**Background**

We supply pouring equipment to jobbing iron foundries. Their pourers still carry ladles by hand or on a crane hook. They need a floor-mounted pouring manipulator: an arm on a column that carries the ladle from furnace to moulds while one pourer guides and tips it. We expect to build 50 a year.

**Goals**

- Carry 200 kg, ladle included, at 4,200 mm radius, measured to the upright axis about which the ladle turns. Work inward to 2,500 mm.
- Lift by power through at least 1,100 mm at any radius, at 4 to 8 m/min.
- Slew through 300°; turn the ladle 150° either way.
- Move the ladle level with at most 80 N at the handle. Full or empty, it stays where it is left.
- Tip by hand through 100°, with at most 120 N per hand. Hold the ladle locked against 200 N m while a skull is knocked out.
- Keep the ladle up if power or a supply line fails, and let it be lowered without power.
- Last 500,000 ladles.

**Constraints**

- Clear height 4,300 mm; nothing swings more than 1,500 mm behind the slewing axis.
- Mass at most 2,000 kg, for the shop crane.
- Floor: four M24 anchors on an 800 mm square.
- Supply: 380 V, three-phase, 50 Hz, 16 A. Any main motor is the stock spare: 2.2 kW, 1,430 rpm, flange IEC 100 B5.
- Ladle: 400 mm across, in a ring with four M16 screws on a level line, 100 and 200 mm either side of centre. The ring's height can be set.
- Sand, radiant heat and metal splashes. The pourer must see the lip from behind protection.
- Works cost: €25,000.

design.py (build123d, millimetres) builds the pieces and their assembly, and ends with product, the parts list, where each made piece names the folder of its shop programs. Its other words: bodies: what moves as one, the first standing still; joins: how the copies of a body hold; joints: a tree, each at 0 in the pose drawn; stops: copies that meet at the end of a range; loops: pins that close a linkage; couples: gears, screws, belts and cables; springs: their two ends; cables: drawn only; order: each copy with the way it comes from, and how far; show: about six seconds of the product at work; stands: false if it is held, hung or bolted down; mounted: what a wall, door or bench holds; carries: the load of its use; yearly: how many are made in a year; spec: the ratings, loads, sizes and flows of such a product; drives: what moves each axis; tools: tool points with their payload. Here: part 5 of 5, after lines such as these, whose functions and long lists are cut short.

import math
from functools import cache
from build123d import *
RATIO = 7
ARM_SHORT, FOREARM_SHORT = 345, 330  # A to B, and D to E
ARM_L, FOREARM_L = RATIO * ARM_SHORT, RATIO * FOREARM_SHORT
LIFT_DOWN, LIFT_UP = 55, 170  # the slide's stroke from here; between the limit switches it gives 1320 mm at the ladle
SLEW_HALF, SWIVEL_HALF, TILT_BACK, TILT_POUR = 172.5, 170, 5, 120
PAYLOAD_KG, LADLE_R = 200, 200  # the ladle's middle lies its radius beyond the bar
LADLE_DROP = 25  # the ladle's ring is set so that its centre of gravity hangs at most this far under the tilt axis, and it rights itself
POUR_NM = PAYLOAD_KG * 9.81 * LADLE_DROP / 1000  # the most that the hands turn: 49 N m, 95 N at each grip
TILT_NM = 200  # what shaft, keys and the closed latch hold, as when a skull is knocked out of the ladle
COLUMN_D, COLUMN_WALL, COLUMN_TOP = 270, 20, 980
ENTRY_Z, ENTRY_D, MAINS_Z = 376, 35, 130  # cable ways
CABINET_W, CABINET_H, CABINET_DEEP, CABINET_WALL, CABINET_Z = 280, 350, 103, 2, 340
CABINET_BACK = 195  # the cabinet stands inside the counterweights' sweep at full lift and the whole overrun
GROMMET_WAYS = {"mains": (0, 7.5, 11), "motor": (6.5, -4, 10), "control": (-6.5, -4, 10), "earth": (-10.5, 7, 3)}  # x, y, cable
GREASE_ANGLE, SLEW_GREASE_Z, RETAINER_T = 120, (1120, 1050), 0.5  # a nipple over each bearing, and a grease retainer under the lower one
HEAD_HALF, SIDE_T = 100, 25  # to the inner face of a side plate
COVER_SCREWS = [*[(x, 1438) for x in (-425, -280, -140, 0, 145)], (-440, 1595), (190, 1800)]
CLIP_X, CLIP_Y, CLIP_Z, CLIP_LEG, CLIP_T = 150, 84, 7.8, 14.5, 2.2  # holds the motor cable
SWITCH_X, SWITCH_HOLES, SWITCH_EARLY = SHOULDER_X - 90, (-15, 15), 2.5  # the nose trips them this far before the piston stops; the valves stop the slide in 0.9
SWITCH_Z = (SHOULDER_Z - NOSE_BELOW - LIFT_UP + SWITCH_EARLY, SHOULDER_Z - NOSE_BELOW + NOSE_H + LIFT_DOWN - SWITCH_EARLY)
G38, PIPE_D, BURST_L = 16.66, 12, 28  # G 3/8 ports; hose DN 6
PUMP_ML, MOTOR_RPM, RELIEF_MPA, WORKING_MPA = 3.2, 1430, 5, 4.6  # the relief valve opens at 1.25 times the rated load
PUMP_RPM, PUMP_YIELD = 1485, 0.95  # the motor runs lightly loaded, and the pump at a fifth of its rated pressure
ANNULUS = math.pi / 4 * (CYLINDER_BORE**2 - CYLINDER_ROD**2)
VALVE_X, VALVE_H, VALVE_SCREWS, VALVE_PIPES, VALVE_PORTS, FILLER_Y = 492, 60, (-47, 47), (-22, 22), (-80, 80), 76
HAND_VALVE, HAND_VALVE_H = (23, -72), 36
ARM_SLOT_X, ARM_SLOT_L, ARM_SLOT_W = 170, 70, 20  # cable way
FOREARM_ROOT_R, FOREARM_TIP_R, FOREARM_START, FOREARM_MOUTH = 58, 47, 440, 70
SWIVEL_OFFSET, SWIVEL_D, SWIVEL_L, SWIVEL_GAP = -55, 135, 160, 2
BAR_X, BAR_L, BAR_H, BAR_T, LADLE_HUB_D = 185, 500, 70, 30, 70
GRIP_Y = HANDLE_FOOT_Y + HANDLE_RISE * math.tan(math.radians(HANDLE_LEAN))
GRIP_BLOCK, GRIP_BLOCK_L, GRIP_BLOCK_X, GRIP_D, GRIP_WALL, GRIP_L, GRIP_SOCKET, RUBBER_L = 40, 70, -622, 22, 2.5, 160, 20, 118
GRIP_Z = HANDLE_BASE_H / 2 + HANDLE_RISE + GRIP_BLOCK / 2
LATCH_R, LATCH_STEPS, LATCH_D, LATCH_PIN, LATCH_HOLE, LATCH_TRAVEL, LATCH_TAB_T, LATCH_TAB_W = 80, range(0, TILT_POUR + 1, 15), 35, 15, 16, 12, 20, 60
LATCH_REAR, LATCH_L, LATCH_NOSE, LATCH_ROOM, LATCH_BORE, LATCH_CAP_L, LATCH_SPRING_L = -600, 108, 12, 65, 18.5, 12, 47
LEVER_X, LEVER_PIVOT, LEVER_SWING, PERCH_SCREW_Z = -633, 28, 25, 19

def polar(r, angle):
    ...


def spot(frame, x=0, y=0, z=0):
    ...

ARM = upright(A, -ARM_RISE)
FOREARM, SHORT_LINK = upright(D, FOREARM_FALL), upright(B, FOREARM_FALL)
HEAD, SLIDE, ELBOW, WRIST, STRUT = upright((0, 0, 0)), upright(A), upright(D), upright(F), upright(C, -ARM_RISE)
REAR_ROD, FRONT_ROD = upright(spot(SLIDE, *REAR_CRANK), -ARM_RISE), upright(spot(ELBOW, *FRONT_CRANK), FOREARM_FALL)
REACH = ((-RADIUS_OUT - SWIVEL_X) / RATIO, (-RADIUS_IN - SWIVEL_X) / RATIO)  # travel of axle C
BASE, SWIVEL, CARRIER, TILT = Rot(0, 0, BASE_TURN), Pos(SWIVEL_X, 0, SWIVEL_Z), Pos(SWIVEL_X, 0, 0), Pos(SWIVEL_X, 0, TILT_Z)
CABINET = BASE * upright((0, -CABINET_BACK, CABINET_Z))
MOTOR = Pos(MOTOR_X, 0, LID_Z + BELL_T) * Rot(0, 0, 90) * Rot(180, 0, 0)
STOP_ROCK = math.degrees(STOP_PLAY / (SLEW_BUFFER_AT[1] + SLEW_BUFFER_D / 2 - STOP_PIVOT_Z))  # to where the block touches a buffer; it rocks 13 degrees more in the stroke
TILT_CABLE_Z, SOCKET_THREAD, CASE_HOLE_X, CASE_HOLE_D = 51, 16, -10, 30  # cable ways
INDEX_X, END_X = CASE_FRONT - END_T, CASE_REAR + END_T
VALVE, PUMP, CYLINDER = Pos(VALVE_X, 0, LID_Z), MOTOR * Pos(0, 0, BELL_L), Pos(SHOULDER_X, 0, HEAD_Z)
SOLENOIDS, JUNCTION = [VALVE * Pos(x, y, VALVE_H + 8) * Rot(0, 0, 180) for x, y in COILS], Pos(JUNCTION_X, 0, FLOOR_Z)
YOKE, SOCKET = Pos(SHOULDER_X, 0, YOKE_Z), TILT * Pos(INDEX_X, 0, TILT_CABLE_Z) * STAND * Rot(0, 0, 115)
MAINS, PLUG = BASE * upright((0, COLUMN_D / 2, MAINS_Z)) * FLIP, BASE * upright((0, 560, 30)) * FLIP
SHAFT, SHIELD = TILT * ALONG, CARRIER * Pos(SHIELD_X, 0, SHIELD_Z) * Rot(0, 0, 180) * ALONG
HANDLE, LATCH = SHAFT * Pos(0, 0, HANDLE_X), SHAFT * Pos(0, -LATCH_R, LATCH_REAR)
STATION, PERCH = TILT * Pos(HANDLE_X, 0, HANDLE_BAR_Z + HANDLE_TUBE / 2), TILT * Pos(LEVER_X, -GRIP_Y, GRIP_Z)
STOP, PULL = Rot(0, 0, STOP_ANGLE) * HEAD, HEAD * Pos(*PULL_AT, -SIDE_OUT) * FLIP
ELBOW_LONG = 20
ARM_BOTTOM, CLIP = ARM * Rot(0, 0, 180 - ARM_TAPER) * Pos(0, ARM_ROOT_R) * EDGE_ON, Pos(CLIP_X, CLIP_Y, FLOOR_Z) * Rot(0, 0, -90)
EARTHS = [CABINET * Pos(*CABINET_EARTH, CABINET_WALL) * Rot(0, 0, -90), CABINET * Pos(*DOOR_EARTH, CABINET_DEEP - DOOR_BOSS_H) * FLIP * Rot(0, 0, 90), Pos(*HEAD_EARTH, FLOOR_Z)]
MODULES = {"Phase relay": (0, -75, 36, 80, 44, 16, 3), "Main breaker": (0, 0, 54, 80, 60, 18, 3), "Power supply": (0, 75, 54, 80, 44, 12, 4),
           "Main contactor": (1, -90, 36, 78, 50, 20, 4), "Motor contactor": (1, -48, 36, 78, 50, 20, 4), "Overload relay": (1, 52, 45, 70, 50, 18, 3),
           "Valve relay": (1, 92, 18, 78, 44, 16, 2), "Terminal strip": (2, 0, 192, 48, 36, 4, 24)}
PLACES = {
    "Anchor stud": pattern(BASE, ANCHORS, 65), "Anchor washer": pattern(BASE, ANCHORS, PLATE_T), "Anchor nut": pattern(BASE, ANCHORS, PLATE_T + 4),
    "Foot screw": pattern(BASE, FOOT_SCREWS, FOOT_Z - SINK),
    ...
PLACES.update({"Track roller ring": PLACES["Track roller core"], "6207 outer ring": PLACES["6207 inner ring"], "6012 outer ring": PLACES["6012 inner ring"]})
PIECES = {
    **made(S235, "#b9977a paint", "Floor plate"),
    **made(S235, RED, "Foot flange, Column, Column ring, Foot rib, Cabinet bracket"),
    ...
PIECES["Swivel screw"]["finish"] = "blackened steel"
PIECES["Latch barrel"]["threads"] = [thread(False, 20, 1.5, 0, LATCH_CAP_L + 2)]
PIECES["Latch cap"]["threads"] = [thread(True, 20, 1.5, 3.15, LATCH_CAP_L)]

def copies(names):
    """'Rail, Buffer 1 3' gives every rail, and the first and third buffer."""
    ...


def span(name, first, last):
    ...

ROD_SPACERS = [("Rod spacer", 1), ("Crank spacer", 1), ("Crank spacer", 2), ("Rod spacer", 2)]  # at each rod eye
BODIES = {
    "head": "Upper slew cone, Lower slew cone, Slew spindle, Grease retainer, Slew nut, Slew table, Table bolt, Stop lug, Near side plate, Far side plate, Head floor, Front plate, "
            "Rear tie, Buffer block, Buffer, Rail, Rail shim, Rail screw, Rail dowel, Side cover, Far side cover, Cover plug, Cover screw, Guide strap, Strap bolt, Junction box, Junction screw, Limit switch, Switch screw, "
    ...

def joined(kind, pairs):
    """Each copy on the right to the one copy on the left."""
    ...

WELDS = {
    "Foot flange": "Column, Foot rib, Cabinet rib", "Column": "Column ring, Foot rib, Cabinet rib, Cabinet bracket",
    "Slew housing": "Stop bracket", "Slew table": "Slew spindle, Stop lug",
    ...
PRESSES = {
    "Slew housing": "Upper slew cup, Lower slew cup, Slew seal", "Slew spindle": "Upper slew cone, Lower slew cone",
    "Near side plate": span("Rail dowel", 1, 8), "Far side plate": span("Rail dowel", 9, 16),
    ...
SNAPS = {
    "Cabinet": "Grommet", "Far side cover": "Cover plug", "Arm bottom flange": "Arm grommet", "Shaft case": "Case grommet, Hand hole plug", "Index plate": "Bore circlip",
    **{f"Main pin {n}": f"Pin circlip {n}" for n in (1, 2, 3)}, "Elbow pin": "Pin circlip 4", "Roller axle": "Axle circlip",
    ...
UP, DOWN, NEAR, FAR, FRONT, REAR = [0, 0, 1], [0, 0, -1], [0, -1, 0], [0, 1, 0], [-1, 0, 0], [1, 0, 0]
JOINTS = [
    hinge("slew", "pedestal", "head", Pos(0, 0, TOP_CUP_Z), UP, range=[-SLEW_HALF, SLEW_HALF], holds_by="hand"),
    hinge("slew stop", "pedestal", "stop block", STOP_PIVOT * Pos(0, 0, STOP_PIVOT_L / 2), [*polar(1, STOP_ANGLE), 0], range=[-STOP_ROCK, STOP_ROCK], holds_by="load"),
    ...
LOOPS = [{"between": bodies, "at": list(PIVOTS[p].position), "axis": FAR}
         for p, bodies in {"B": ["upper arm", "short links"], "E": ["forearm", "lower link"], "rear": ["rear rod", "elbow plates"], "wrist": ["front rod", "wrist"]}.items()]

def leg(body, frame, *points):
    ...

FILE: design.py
def route(d, *legs, finish="black rubber"):
    """Each point heads from the one before toward the one after, weighted to the nearer."""
    points = sum(legs, [])
    steps = [b[1] - a[1] for a, b in zip(points, points[1:])]
    heads = [steps[0], *[a / a.length**2 + b / b.length**2 for a, b in zip(steps, steps[1:])], steps[-1]]
    return {"d": d, "finish": finish, "through": [[body, [round(v, 1) for v in at], [round(v, 3) for v in head.normalized()]] for (body, at), head in zip(points, heads)]}


def wire(*points):
    return route(4, leg("pedestal", CABINET, *points))


def earth(body, lug, *legs):
    return route(3, leg(body, lug, (15, 0, 2.5), (30, 0, 2.5)), *legs, finish="#7aa52a plastic")


def into_cabinet(cable, *points):
    """Through the column's bush and the cabinet's grommet, and on to its terminals."""
    x, y, column = GROMMET_WAYS[cable][0], GROMMET_WAYS[cable][1] + ENTRY_Z - CABINET_Z, COLUMN_D / 2 - CABINET_BACK
    return leg("pedestal", CABINET, (x, y, column - 34), (x, y, column + 6), (x, y, -10), (x, y, 6), *points)


WORLD = Location()
LOOP_R, LOOP_X = 45, INDEX_X - 32
BOX_GLAND_Y = GRIP_Y - GRIP_BLOCK / 2 - 47
SHEATH = (leg("tilt shaft", PERCH, (24, 0, -55), (55, 0, -55))
          + leg("tilt shaft", TILT, (-500, -270, 105), (-523, -240, 47), (-606, -185, 2), (-727, -120, -28), (-805, -60, -56), (-760, -8, -78))
          + leg("tilt shaft", LATCH, (0, 0, -50), (0, 0, -2)))

# Supply rails
#   380 V, 3 phases, N and earth, 16 A: plug, mains cable 5 x 1.5, main breaker D10.
#   Earth: a wire of 2.5 mm2 and a screw each for cabinet with column, for the door and, through the spindle, for the head; a core of the motor cable
#   for the motor. Beyond the head there is only 24 V.
#   380 V, 5.1 A (30 A at start): breaker, main contactor, motor contactor, overload relay, motor cable 4 x 1.5, motor 2.2 kW.
#   24 V, 2.5 A, from the rail supply behind the breaker: contactor coils 0.1 A each, valve relay, limit switches 0.02 A each.
#   24 V for the valve coils, 0.75 A each and two at most: from that supply through the stop's second contact and the main contactor's make contact.
# Inputs and outputs, all through the control cable 12 x 0.75 and the junction box
#   Emergency stop and selector (pendant cable, 8 cores in glass-fibre sleeving, plugged at the index plate): coil of the main contactor, and the feed of both buttons.
#   Up button (right hand), through the limit switch at the slide's lower end, phase relay and overload contact: coil of the motor contactor.
#   That contactor's make contact shuts the unloading valve; as it drops, the valve opens and the motor runs down without lifting.
#   Down button (left hand), through the other limit switch only, so that it works after a motor trip: valve relay, one contact for each of the two seated
#   lowering valves, which lie in series and are the brake. Each button's second contact breaks the other's circuit.
# Oil, 29 L, fire-resistant; bell housing and valve block are bedded on the lid with flange sealant
#   Up: strainer, pump, hose, check valve, hose, burst valve, rod side; 4.0 MPa with the rated load. Down: rod side, both lowering valves, throttle, return pipe.
#   Without power the hand valve lowers the ladle through the same throttle, for as long as the knob at the head's front is pulled.
#   If the hose fails, the burst valve in the cylinder's port holds the load.
#   Relief valve, unloading valve and the cap side lead to the return pipe, which ends under the oil's level.
CABLES = [
    route(11, leg("pedestal", BASE, (0, 580, 30), (0, 555, 30), (0, 470, 40), (0, 375, 63), (0, 280, 90), (0, 190, MAINS_Z), (0, 115, MAINS_Z), (0, 60, 175), (0, -40, 320)),
          into_cabinet("mains", (0, 47, 35), (0, 55, 58))),
    route(10, leg("head", MOTOR, (56, 118, -115), (75, 118, -115), (118, 80, -115), (116, 0, -114), (93, -110, -112)),
          leg("head", WORLD, (385, 87, 1224), (260, 87, 1221)), leg("head", CLIP, (0, 30, CLIP_Z), (0, 0, CLIP_Z), (0, -20, CLIP_Z)), leg("head", WORLD, (90, 76, 1226), (45, 32, 1232), (12, 6, 1195), (10, 6, 1100), (10, 6, 700)),
          leg("pedestal", BASE, (8, -20, 470)), into_cabinet("motor", (6.5, 22, 46), (6.5, -8, 56), (12, -40, 56), (29.5, -60, 56))),
    route(10, leg("head", JUNCTION, (52, 1, 25), (90, 1, 25)), leg("head", WORLD, (-60, 1, 1238), (-13, 0, 1195), (-10, -6, 1100), (-10, -6, 700)),
          leg("pedestal", BASE, (-8, -20, 470)), into_cabinet("control", (-6.5, 22, 46), (-6.5, -8, 56), (-6.5, -66, 54), (-6.5, -99, 50))),
    route(6, leg("head", JUNCTION, (52, -38, 25), (80, -38, 25)), leg("head", WORLD, (-50, -72, 1222), (100, -87, 1219), (260, -87, 1219), (375, -87, 1220)),
          leg("head", SOLENOIDS[0], (58, 7, 26), (40, 7, 26))),
    *[route(6, leg("head", SOLENOIDS[n], (40, -7, 26), (55, -7, 26)), leg("head", SOLENOIDS[n], (75, -27, 26)), leg("head", SOLENOIDS[n + 1], (55, y, 26), (40, y, 26))) for n, y in ((0, 7), (1, -7))],
    route(5, leg("head", JUNCTION, (52, 21, 25), (80, 21, 25)), leg("head", WORLD, (-30, 55, 1250), (90, 87, SWITCH_Z[0]), (SWITCH_X - 35, 87, SWITCH_Z[0]), (SWITCH_X - 17, 87, SWITCH_Z[0]))),
    route(5, leg("head", JUNCTION, (52, 38, 25), (80, 38, 25)), leg("head", WORLD, (-40, 80, 1285), (90, 90, 1380), (127, 88, 1478), (SWITCH_X - 35, 87, SWITCH_Z[1]), (SWITCH_X - 17, 87, SWITCH_Z[1]))),

    route(8, leg("head", JUNCTION, (52, -20, 25), (80, -20, 25)), leg("head", WORLD, (30, -20, 1275), (130, -8, 1360)),
          leg("upper arm", ARM, (-110, -140), (-ARM_SLOT_X, -78), (-260, -58), (-ARM_SHORT, -55), (-1300, -35), (200 - ARM_L, -28), (85 - ARM_L, -35), (-ARM_L, -50)),
          leg("forearm", FOREARM, (-150, 5), (-FOREARM_SHORT + 40, 47), (-FOREARM_SHORT - 20, 48), (-FOREARM_START, 36), (-1300, 10), (160 - FOREARM_L, 24), (50 - FOREARM_L, 35)),
          leg("wrist", WRIST, (-20, 40), (-50, 8), (SWIVEL_OFFSET, -40)), leg("wrist", SWIVEL, (0, 0, -135)),
          leg("carrier", TILT, (-4, 0, 130), (CASE_HOLE_X, 0, 85), (CASE_HOLE_X, 0, 68), (-19, 0, 48), (-42, 0, 39), (-100, 0, 42), (-420, 0, TILT_CABLE_Z)), leg("carrier", SOCKET, (0, 0, -30), (0, 0, -4))),
    route(8, leg("carrier", SOCKET, (16, 0, 31), (28, 0, 31)), leg("carrier", TILT, (LOOP_X, LOOP_R + 2, 0)),
          leg("tilt shaft", TILT, (LOOP_X - 6, 0, -LOOP_R), (LOOP_X - 14, -LOOP_R, 0)), leg("tilt shaft", STATION, (30, -45, -40), (30, -45, -2))),
    *[route(6, leg("tilt shaft", STATION, (-15, side * 67, 46), (-15, side * 90, 46)),
            leg("tilt shaft", TILT, (GRIP_BLOCK_X + 20, side * (BOX_GLAND_Y - 23), GRIP_Z), (GRIP_BLOCK_X + 20, side * BOX_GLAND_Y, GRIP_Z))) for side in (-1, 1)],
    wire((-20, -99, 55), (-20, -84, 62), (-18, 0, 72), (-18, 40, 74), (-18, 55, 74)),
    wire((-15, 135, 60), (-22, 152, 60), (-66, 152, 60), (-75, 135, 60)), wire((15, 135, 60), (22, 152, 60), (66, 152, 60), (75, 135, 60)),
    wire((-24, 55, 50), (-32, 40, 52), (-80, 24, 58), (-90, 7, 60)), wire((-80, 55, 50), (-84, 40, 48), (-97, 22, 46), (-100, 7, 45)),
    wire((-88, -71, 70), (-81, -86, 70), (-57, -86, 70), (-50, -71, 70)), wire((-48, 7, 72), (-38, 26, 80), (40, 24, 80), (52, 3, 72)),
    wire((85, 55, 55), (86, 42, 55), (91, 20, 55), (92, 7, 55)),
    wire((92, -71, 50), (98, -86, 50), (114, -108, 50), (114, -142, 50), (96, -163, 50), (72, -163, 50), (60, -147, 50)),
    wire((-100, -71, 45), (-92, -99, 45)), wire((-40, -71, 45), (-40, -99, 45)),
    # earth wires 2.5 mm2: cabinet with column, door, head
    earth("pedestal", EARTHS[0], leg("pedestal", CABINET, (-56, -54, 5), (-56, -80, 16), (-58, -86, 36), (-62, -99, 50))),
    earth("pedestal", EARTHS[1], leg("pedestal", CABINET, (-121, -40, 82), (-117, -76, 70), (-100, -89, 60), (-88, -99, 57))),
    earth("head", EARTHS[2], leg("head", WORLD, (-25, -20, 1216), (2, -17, 1190), (4, -16, 1100), (4, -16, 700)), leg("pedestal", BASE, (-20, -34, 480)),
          into_cabinet("earth", (-20, 34, 30), (-24, 0, 42), (-26, -70, 42), (-28, -99, 42))),
    # hoses DN 6 from pump to valve block, to the rod side, which holds the load, and from the cap side; the last two are joined through the hatch
    route(13, leg("head", PUMP, (0, -50, 45), (0, -80, 45)), leg("head", VALVE, (30, -18, -130), (0, VALVE_PIPES[0], -65), (0, VALVE_PIPES[0], -35))),
    route(PIPE_D, leg("head", PLACES["Port elbow"][0], (17, 0, ELBOW_LONG), (75, 0, ELBOW_LONG)), leg("head", WORLD, (385, -52, 985), (368, -102, 1040), (372, -92, 1100)),
          leg("head", VALVE, (-72, VALVE_PORTS[0], VALVE_H / 2), (-46, VALVE_PORTS[0], VALVE_H / 2))),
    route(PIPE_D, leg("head", PLACES["Port elbow"][1], (17, 0, ELBOW_LONG), (55, 0, ELBOW_LONG)), leg("head", WORLD, (368, 50, 960), (371, 80, 1085)),
          leg("head", VALVE, (-72, VALVE_PORTS[1], VALVE_H / 2), (-46, VALVE_PORTS[1], VALVE_H / 2))),
    # the hand lowering valve's Bowden cable
    route(6, leg("head", VALVE * Pos(*HAND_VALVE, VALVE_H + HAND_VALVE_H), (0, 0, -10), (0, 0, 12)),
          leg("head", WORLD, (497, -77, 1256), (452, -84, 1265), (385, -88, 1237), (300, -88, 1229), (0, -88, 1227), (-260, -84, 1230), (-350, -40, 1262)), leg("head", PULL, (0, 0, -75), (0, 0, 10 - SIDE_T))),
    # the latch's Bowden cable
    route(6, SHEATH),
    route(1.5, leg("lever", PERCH, (10, 0, -55)), SHEATH, leg("plunger", LATCH, (0, 0, LATCH_CAP_L + LATCH_TRAVEL + 8)), finish="zinc steel"),
]


# ================================================================ order of assembly
def put(names, way=None, travel=None):
    return {"put": copies(names), **({"from": [round(v, 4) for v in way], "travel": travel} if way else {})}


def move(names, *path):
    return {"put": copies(names), "path": [list(step) for step in path]}


def pair(name, travel, first=1, count=1):
    """The near copies from the near side, then as many from the far side."""
    return [put(span(name, first + k * count, first + (k + 1) * count - 1), way, travel) for k, way in enumerate((NEAR, FAR))]


def sidelong(name, rise, centre=WORLD):
    """Screws on a circle under an overhang come in along the radius, one by one."""
    ways = [(place.position - centre.position) for place in PLACES[name]]
    return [move(f"{name} {n}", (0, 0, rise), (round(2 * way.X), round(2 * way.Y), 0)) for n, way in enumerate(ways, 1)]


def group(name, *steps):
    return {"group": name, "steps": list(steps)}


def way_of(frame, x, y, z):
    return list(spot(frame, x, y, z) - frame.position)


def pinned(pin, clip, travel=160):
    return [put(pin, NEAR, travel), put(clip, FAR, 20)]


def earthed(n, way, travel):
    return [put(f"Earth {name} {n}", way, travel) for name in ("lug", "washer", "screw")]


def lined(*rings):
    """Presses the rings (name, pivot) into a bore from both sides, the innermost first."""
    return [step for name, n in rings for step in pair(name, 45, 2 * n - 1)]


def link(name, frame, tube, ends, first, *rings):
    """A tube with an eye welded to each end."""
    return group(name, put(tube), put(f"{ends} {first}", way_of(frame, 1, 0, 0), 30), put(f"{ends} {first + 1}", way_of(frame, -1, 0, 0), 30), *lined(*rings))


def boss_rings(n):
    return lined(("Boss bearing", n), ("Pivot seal", n), ("Thrust washer", n + 1))


OUT, IN, OUTWARD, UP_LINK = way_of(CABINET, 0, 0, 1), way_of(CABINET, 0, 0, -1), way_of(STOP, 1, 0, 0), way_of(SHORT_LINK, 1, 0, 0)
ORDER = [
    put("Floor plate"), put("Anchor stud", UP, 80), put("Anchor washer", UP, 50), put("Anchor nut", UP, 50),
    group("pedestal", put("Foot flange"), put("Column", UP, 50), put("Column ring", UP, 50),
          *[put(f"{name} {n}", way_of(rib, 1, 1, 0), 300) for name in ("Foot rib", "Cabinet rib") for n, rib in enumerate(PLACES[name], 1)], put("Cabinet bracket", OUT, 200)),
    put("@pedestal", UP, 100), put("Foot screw", UP, 60), put("Column bush", OUT, 130), put("Mains gland", way_of(MAINS, 0, 0, 1), 40), put("Mains plug", UP, 50),
    group("cabinet", put("Cabinet"), put("Grommet", OUT, 120), put("Door gasket", OUT, 20)), put("@cabinet", OUT, 100), put("Cabinet screw", OUT, 130),
    *earthed(1, OUT, 120),
    put("DIN rail", OUT, 120), put("DIN rail screw", OUT, 120), put(", ".join(MODULES), OUT, 120),
    group("door", put("Cabinet door"), put("Breaker flap", OUT, 20), *earthed(2, IN, 20)), put("@door", OUT, 40), put("Door screw", OUT, 30),
    group("spindle", put("Slew spindle"), put("Slew table", UP, 80), put("Stop lug", DOWN, 30)),
    group("slew", put("Slew housing"), put("Stop bracket", OUTWARD, 90), put("Upper slew cup, Upper slew cone", UP, 90), put("Slew seal", UP, 30),
          put("@spindle", UP, 460), put("Lower slew cup, Lower slew cone", DOWN, 80), put("Grease retainer", DOWN, 40), put("Slew nut", DOWN, 40),
          put("Grease nipple 1 2", [*polar(1, GREASE_ANGLE), 0], 20)),
    put("@slew", UP, 300), put("Collar screw", UP, 220),
    *[move(f"Slew buffer {n}", way_of(STOP, 0, 0, way * 22), way_of(STOP, 70, 0, 0)) for n, way in ((1, -1), (2, 1))], put("Stop block", OUTWARD, 70), put("Stop screw", OUTWARD, 90),
    group("head", put("Head floor"), put("Front plate", FRONT, 40), put("Rear tie", UP, 40),
          group("near side", put("Near side plate"), put("Buffer block 1 2", FAR, 10)), put("@near side", NEAR, 40),
          group("far side", put("Far side plate"), put("Buffer block 3 4", NEAR, 10)), put("@far side", FAR, 40),
          move("Buffer 1 3", (25, 0, 0), (0, 0, 400)), move("Buffer 2 4", (-25, 0, 0), (0, 0, 400)),
          move("Rail shim 1 2 3 4", (0, 50, 0), (0, 0, 650)), move("Rail 1 2 3 4", (0, 50, 0), (0, 0, 650)), *pair("Rail screw", 50, 1, 16)[:1],
          move("Rail shim 5 6 7 8", (0, -50, 0), (0, 0, 650)), move("Rail 5 6 7 8", (0, -50, 0), (0, 0, 650)), *pair("Rail screw", 50, 1, 16)[1:],
          *pair("Rail dowel", 50, 1, 8), put("Lowering bush, Lowering knob", FAR, 40),
          put("Cable clip", UP, 650), put("Clip screw", UP, 650), *earthed(3, UP, 600),
          move("Limit switch", (0, -60, 0), (0, 0, 650)), put("Switch screw", NEAR, 250), put("Junction box", UP, 600), put("Junction screw", UP, 600)),
    put("@head", UP, 40), put("Table bolt", UP, 650),
    group("slide", put("Slide yoke"), *pair("Slide cheek", 40), *pair("Needle bearing", 40),
          *[put(f"Track roller core {n}, Track roller ring {n}", NEAR if n < 3 else FAR, 40) for n in range(1, 5)], *pair("Track pin", 70, 1, 2),
          put("Track circlip 1 2", FAR, 20), put("Track circlip 3 4", NEAR, 20), *pair("Track nipple", 20, 1, 2), *pair("Guide disc", 40)),
    put("@slide", UP, 480), move("Cylinder barrel, Cylinder rod", (0, 0, -330), (400, 0, 0)), put("Cylinder screw", DOWN, 60),
    put("Ball seat", UP, 420), put("Ball washer", UP, 420), put("Rod nut 1", UP, 420), put("Rod nut 2", UP, 420), put("Burst valve", REAR, 30), put("Port elbow", REAR, 30),
    group("pack", put("Tank lid"),
          group("drive", put("Motor housing, Motor cowl, Motor shaft"), put("Coupling", DOWN, 50), put("Coupling set screw", FRONT, 30), put("Bell housing", DOWN, 120), put("Pump body, Pump shaft", DOWN, 60),
                put("Pump screw", DOWN, 90), put("Pump set screw", FRONT, 90), put("Strainer", DOWN, 30)),
          put("@drive", UP, 350), put("Motor screw", UP, 45), put("Valve block", UP, 300), put("Cartridge valve", UP, 40), put("Valve coil", UP, 70), put("Coil nut", UP, 20), put("Valve screw", UP, 90), put("Filler breather", UP, 30)),
    group("rear box", put("Box wrap"), put("Tank wall", UP, 500), put("Tank rim", UP, 120), put("Box side", NEAR, 30), put("Far box side", FAR, 30), put("Tank socket 1", DOWN, 30), put("Tank socket 2", REAR, 30),
          put("Sealing ring 1", DOWN, 10), put("Drain plug", DOWN, 30), put("Sealing ring 2", REAR, 10), put("Sight glass", REAR, 30), put("Tank gasket", UP, 140), put("@pack", UP, 440), put("Lid screw", UP, 120)),
    move("@rear box", (0, 0, -380), (30, 0, 0), (0, 0, -100), (400, 0, 0)), put("Box shim", UP, 50), *pair("Box screw", 30, 1, 3),
    put("Box hatch", FAR, 20), put("Hatch screw", FAR, 20),
    group("upper arm", put("Arm web 2"), put("Shoulder boss, Pivot boss 1 2", NEAR, 90), put("Weight tie", NEAR, 200), put("Arm web 1", NEAR, 130),
          put("Arm top flange", way_of(ARM, 0, 1, 0), 40), put("Arm bottom flange", way_of(ARM, 0, -1, 0), 40),
          put("Arm grommet", way_of(ARM, 0, -1, 0), 20), *lined(("Thrust washer", 1)), *boss_rings(1), *boss_rings(2),
          *[step for n, way in ((1, NEAR), (2, FAR)) for step in (group(f"short link {n}", put(f"Short link {n}"), put(f"Drag holder {n}", way, 20)), put(f"@short link {n}", way, 30))],
          *pinned("Main pin 1", "Pin circlip 1"), put("Pin nipple 1", FAR, 15)),
    put("@upper arm", [-0.6, 0, 0.8], 600), put("Shoulder axle", NEAR, 310),
    link("lower link", STRUT, "Strut tube", "Strut eye", 1, *[ring for n in (1, 2) for ring in (("Eye bearing", n), ("Pivot seal", n + 3), ("Strut spacer", n))]),
    put("@lower link", way_of(STRUT, -1, 0, 0), 300), put("Roller axle", NEAR, 250), *pair("Axle sleeve", 90),
    *[step for n, way in ((1, NEAR), (2, FAR)) for step in (
        group(f"roller {n}", put(f"Reach roller {n}"), *[put(f"6207 inner ring {k}, 6207 outer ring {k}", way, 50) for k in (2 * n - 1, 2 * n)]), put(f"@roller {n}", way, 70))],
    *pair("Axle circlip", 30), put("Drag pad", UP_LINK, 90), put("Drag spring", UP_LINK, 70), put("Drag screw", UP_LINK, 30), put("Pin nipple 5", FAR, 50),
    group("forearm", put("Forearm web 2"), put("Forearm flange", NEAR, 40), put("Forearm web 1", NEAR, 40), put("Pivot boss 3", NEAR, 90), *pair("Forearm packer", 20), *pair("Forearm cheek", 20),
          put("Forearm cap", way_of(FOREARM, 0, 1, 0), 30), *boss_rings(3)),
    put("@forearm", way_of(FOREARM, -1, 0, 0), 500), *pinned("Main pin 2", "Pin circlip 2"),
    *[step for n, way in ((1, NEAR), (2, FAR)) for step in (
        group(f"elbow plate {n}", put(f"Elbow plate {n}"), put(f"Elbow hub {n}", way, 30), put(f"Needle bearing {n + 2}", way, 30),
              put(f"Thrust washer {n + 8}", [-v for v in way], 20)), put(f"@elbow plate {n}", way, 30))],
    *pinned("Elbow pin", "Pin circlip 4", 170),
    group("wrist", put("Wrist base"), put("Swivel spindle", UP, 170), put("Wrist web", UP, 30), *pair("Wrist cheek", 20), put("Swivel stop", DOWN, 30),
          group("swivel", put("Swivel housing"), put("6012 inner ring 1, 6012 outer ring 1", UP, 30), put("Grease nipple 3", [*polar(1, GREASE_ANGLE), 0], 20)), put("@swivel", DOWN, 150),
          put("Thrust bearing race, Thrust bearing balls", DOWN, 100), put("Swivel spacer", DOWN, 80), put("6012 inner ring 2, 6012 outer ring 2", DOWN, 70),
          put("Nut ring", DOWN, 50), put("Tab washer", DOWN, 50), put("Swivel nut", DOWN, 50)),
    put("@wrist", FRONT, 250), *pinned("Main pin 3", "Pin circlip 3"), put("Pin nipple 2 3 4", FAR, 15),
    link("rear rod", REAR_ROD, "Rear rod tube", "Rod eye", 1, ("Rod bearing", 1), ("Rod bearing", 2), *ROD_SPACERS[:2]),
    put("@rear rod", UP, 300), *pinned("Slide pin", "Rod circlip 1"), *pinned("Crank pin 1", "Rod circlip 2"),
    link("front rod", FRONT_ROD, "Front rod tube", "Rod eye", 3, ("Rod bearing", 3), ("Rod bearing", 4), *ROD_SPACERS[2:]),
    put("@front rod", UP, 150), *pinned("Crank pin 2", "Rod circlip 3"), *pinned("Wrist pin", "Rod circlip 4"),
    *pair("Guide strap", 40), *pair("Strap bolt", 40, 1, 3), put("Side cover", NEAR, 40), put("Far side cover", FAR, 40), *pair("Cover screw", 30, 1, len(COVER_SCREWS)), put("Cover plug", FAR, 20),
    group("carrier", put("Shaft case"), put("Index plate", FRONT, 30), put("End plate", REAR, 30), put("Post", UP, 30), *pair("Beam side", 80), put("Beam top", UP, 500), put("Post flange", UP, 30),
          *pair("Post gusset", 80), put("Shield rail 1", UP, 30), *pair("Shield stile", 40), put("Shield stay", FRONT, 20), put("Shield rail 2", UP, 40), put("Tilt stop", FRONT, 40),
          put("Case grommet", UP, 520), put("Handle socket", FRONT, 20), put("Hand hole plug", DOWN, 20)),
    put("@carrier", DOWN, 40), *sidelong("Swivel screw", 45, SWIVEL),
    group("tilt shaft", put("Tilt shaft"), put("Handle shaft", FRONT, 60), put("6010 inner ring, 6010 outer ring", REAR, 150), put("Hub key", FAR, 20),
          group("ladle bar", put("Ladle hub"), put("Ladle bar", REAR, 40)), put("@ladle bar", REAR, 130), put("Hub screw", REAR, 70), put("Hub set screw", NEAR, 30)),
    put("@tilt shaft", REAR, 720), put("6207 inner ring 5, 6207 outer ring 5", FRONT, 170), put("Bore circlip", FRONT, 160), put("Handle plug", FRONT, 20),
    put("Handle spacer", FRONT, 160), put("Key", FAR, 20),
    group("handlebar", put("Handle base"), put("Handle arm", UP, 30), put("Handle bar", UP, 80), put("Grip block", UP, 30), put("Grip tube", FRONT, 30), put("Latch tab", DOWN, 30),
          put("Latch barrel", FRONT, 100), put("Latch plunger", FRONT, 130), put("Latch spring", FRONT, 70), put("Latch cap", FRONT, 30),
          put("Lever perch, Lever blade", FRONT, 170), put("Perch screw", NEAR, 30), put("Rubber grip", FRONT, 130), put("Control station, Emergency stop, Selector", UP, 30), put("Station screw", DOWN, 45),
          *[put(f"Button box {n}, Push button {n}", UP, 60) for n in (1, 2)], *pair("Button box screw", 60, 1, 2)),
    put("@handlebar", FRONT, 150), put("Handle washer", FRONT, 45), put("Handle nut", FRONT, 45),
    put(span("Pane washer", 1, 6), FRONT, 15), put("Pane", FRONT, 30), put(span("Pane washer", 7, 12), FRONT, 15), put("Pane screw", FRONT, 15),
    # The counterweights go on last: without the carrier they would throw the arm up
    *[step for n, way in ((1, NEAR), (2, FAR)) for step in (group(f"weight arm {n}", put(f"Weight arm {n}"), put(f"Weight stud {n}", [-v for v in way], 250)), put(f"@weight arm {n}", way, 40))],
    *pair("Weight arm bolt", 60, 1, 2), *pair("Counterweight", 230), *pair("Trim weight", 130), *pair("Weight washer", 70), *pair("Weight nut", 60),
]

MOVING = {body: copies(names) for body, names in BODIES.items()}
LIFT_SPEED = PUMP_ML * 1000 * PUMP_RPM / 60 * PUMP_YIELD / ANNULUS  # mm/s at the slide

product = {
    "name": "Foundry pouring balance manipulator, 200 kg at 4200 mm",
    "yearly": 50,
    "pieces": PIECES,
    "bodies": {"pedestal": [copy for copy in copies(", ".join(PIECES)) if not any(copy in names for names in MOVING.values())], **MOVING},
    "joins": joined("weld", WELDS) + joined("press", PRESSES) + joined("snap", SNAPS) + joined("clamp", {"Grip tube 1": "Lever perch"}) + joined("glue", {"Cabinet": "Door gasket", "Cabinet door": "Breaker flap"}),
    "joints": JOINTS,
    "loops": LOOPS,
    "stops": [{"joint": joint, "at": at, "between": copies(between)} for joint, at, between in [
        ("slew", -SLEW_HALF, "Stop lug, Stop block"), ("slew", SLEW_HALF, "Stop lug, Stop block"),
        ("slew stop", -STOP_ROCK, "Stop block, Slew buffer 2"), ("slew stop", STOP_ROCK, "Stop block, Slew buffer 1"),
        ("lift", -LIFT_DOWN, "Cylinder rod, Cylinder barrel"), ("lift", LIFT_UP, "Cylinder rod, Cylinder barrel"),
        ("reach.slide", REACH[0], "Reach roller 1, Buffer 1"), ("reach.slide", REACH[1], "Reach roller 1, Buffer 2"),
        ("swivel", -SWIVEL_HALF, "Swivel housing, Swivel stop"), ("swivel", SWIVEL_HALF, "Swivel housing, Swivel stop"),
        ("tilt", -TILT_BACK, "Latch barrel, Tilt stop 1"), ("tilt", TILT_POUR, "Latch barrel, Tilt stop 2"),
        ("latch", 0, "Latch plunger, Latch barrel"), ("latch", LATCH_TRAVEL, "Latch plunger, Latch cap")]],
    "couples": [
        {"follows": "latch", "drive": "lever", "ratio": LATCH_TRAVEL / LEVER_SWING, "cable": True},
        {"follows": "near roller", "drive": "reach.slide", "between": ["Reach roller-1", "Rail-1"], "friction": True},
        {"follows": "far roller", "drive": "reach.slide", "between": ["Reach roller-2", "Rail-5"], "friction": True},
        *[{"follows": f"track roller {n}", "drive": "lift", "between": [f"Track roller ring-{n}", f"Rail-{rail}"], "friction": True} for n, rail in ((1, 3), (2, 4), (3, 7), (4, 8))]],
    "springs": [{"copy": "Latch spring-1", "from": ["tilt shaft", list(spot(LATCH, z=LATCH_CAP_L))], "to": ["plunger", list(spot(LATCH, z=LATCH_CAP_L + LATCH_SPRING_L))]}],
    # The lift's brake is the oil that check valve and lowering valves lock in
    "drives": [
        {"joint": "lift", "by": ["Cylinder barrel-1", "Cylinder rod-1"], "rated": round(WORKING_MPA * ANNULUS), "peak": round(RELIEF_MPA * ANNULUS), "speed": round(LIFT_SPEED, 1), "brake": True},
        {"joint": "pump", "by": ["Motor housing-1", "Motor shaft-1"], "rated": 14.7, "peak": 33, "speed": MOTOR_RPM * 6}],
    "tools": [{"on": "Ladle bar-1", "at": list(spot(SHAFT, z=BAR_X + BAR_T)), "payload_kg": PAYLOAD_KG}],
    "carries": [{"on": ["Ladle bar-1"], "newtons": round(PAYLOAD_KG * 9.81)}],
    "cables": CABLES,
    "order": ORDER,
    "show": [{"move": {"lift": 130, "pump": 1440}, "seconds": 1.2}, {"move": {"slew": 40, "reach.slide": 170, "swivel": -60}, "seconds": 1.4}, {"move": {"lift": 60, "lever": LEVER_SWING}, "seconds": 0.7},
             {"move": {"tilt": 100}, "seconds": 1.1}, {"move": {"tilt": 0}, "seconds": 0.6}, {"move": {"lever": 0, "slew": 0, "reach.slide": 0, "swivel": 0, "lift": 0}, "seconds": 1.4}],
    "stands": False,
    "mounted": copies("Floor plate, Anchor stud"),
    "spec": {"grams": 1600000,
             "volts": 380, "watts": 2200,
             "loads": [{"on": "Ladle bar-1", "newtons": round(PAYLOAD_KG * 9.81), "way": DOWN, "at": list(spot(SHAFT, y=-LADLE_DROP, z=BAR_X + BAR_T + LADLE_R))},
                       {"joint": "tilt", "newton_metres": TILT_NM}],
             "work": [{"drive": "lift", "by": "fluid", "out": "lift", "travel": LIFT_DOWN + LIFT_UP, "newtons": round((RATIO - 1) * PAYLOAD_KG * 9.81), "rated": round(WORKING_MPA * ANNULUS)},
                      {"drive": "tilt", "by": "arm", "out": "tilt", "travel": TILT_BACK + TILT_POUR, "newtons": round(POUR_NM * 1000)}]},
}
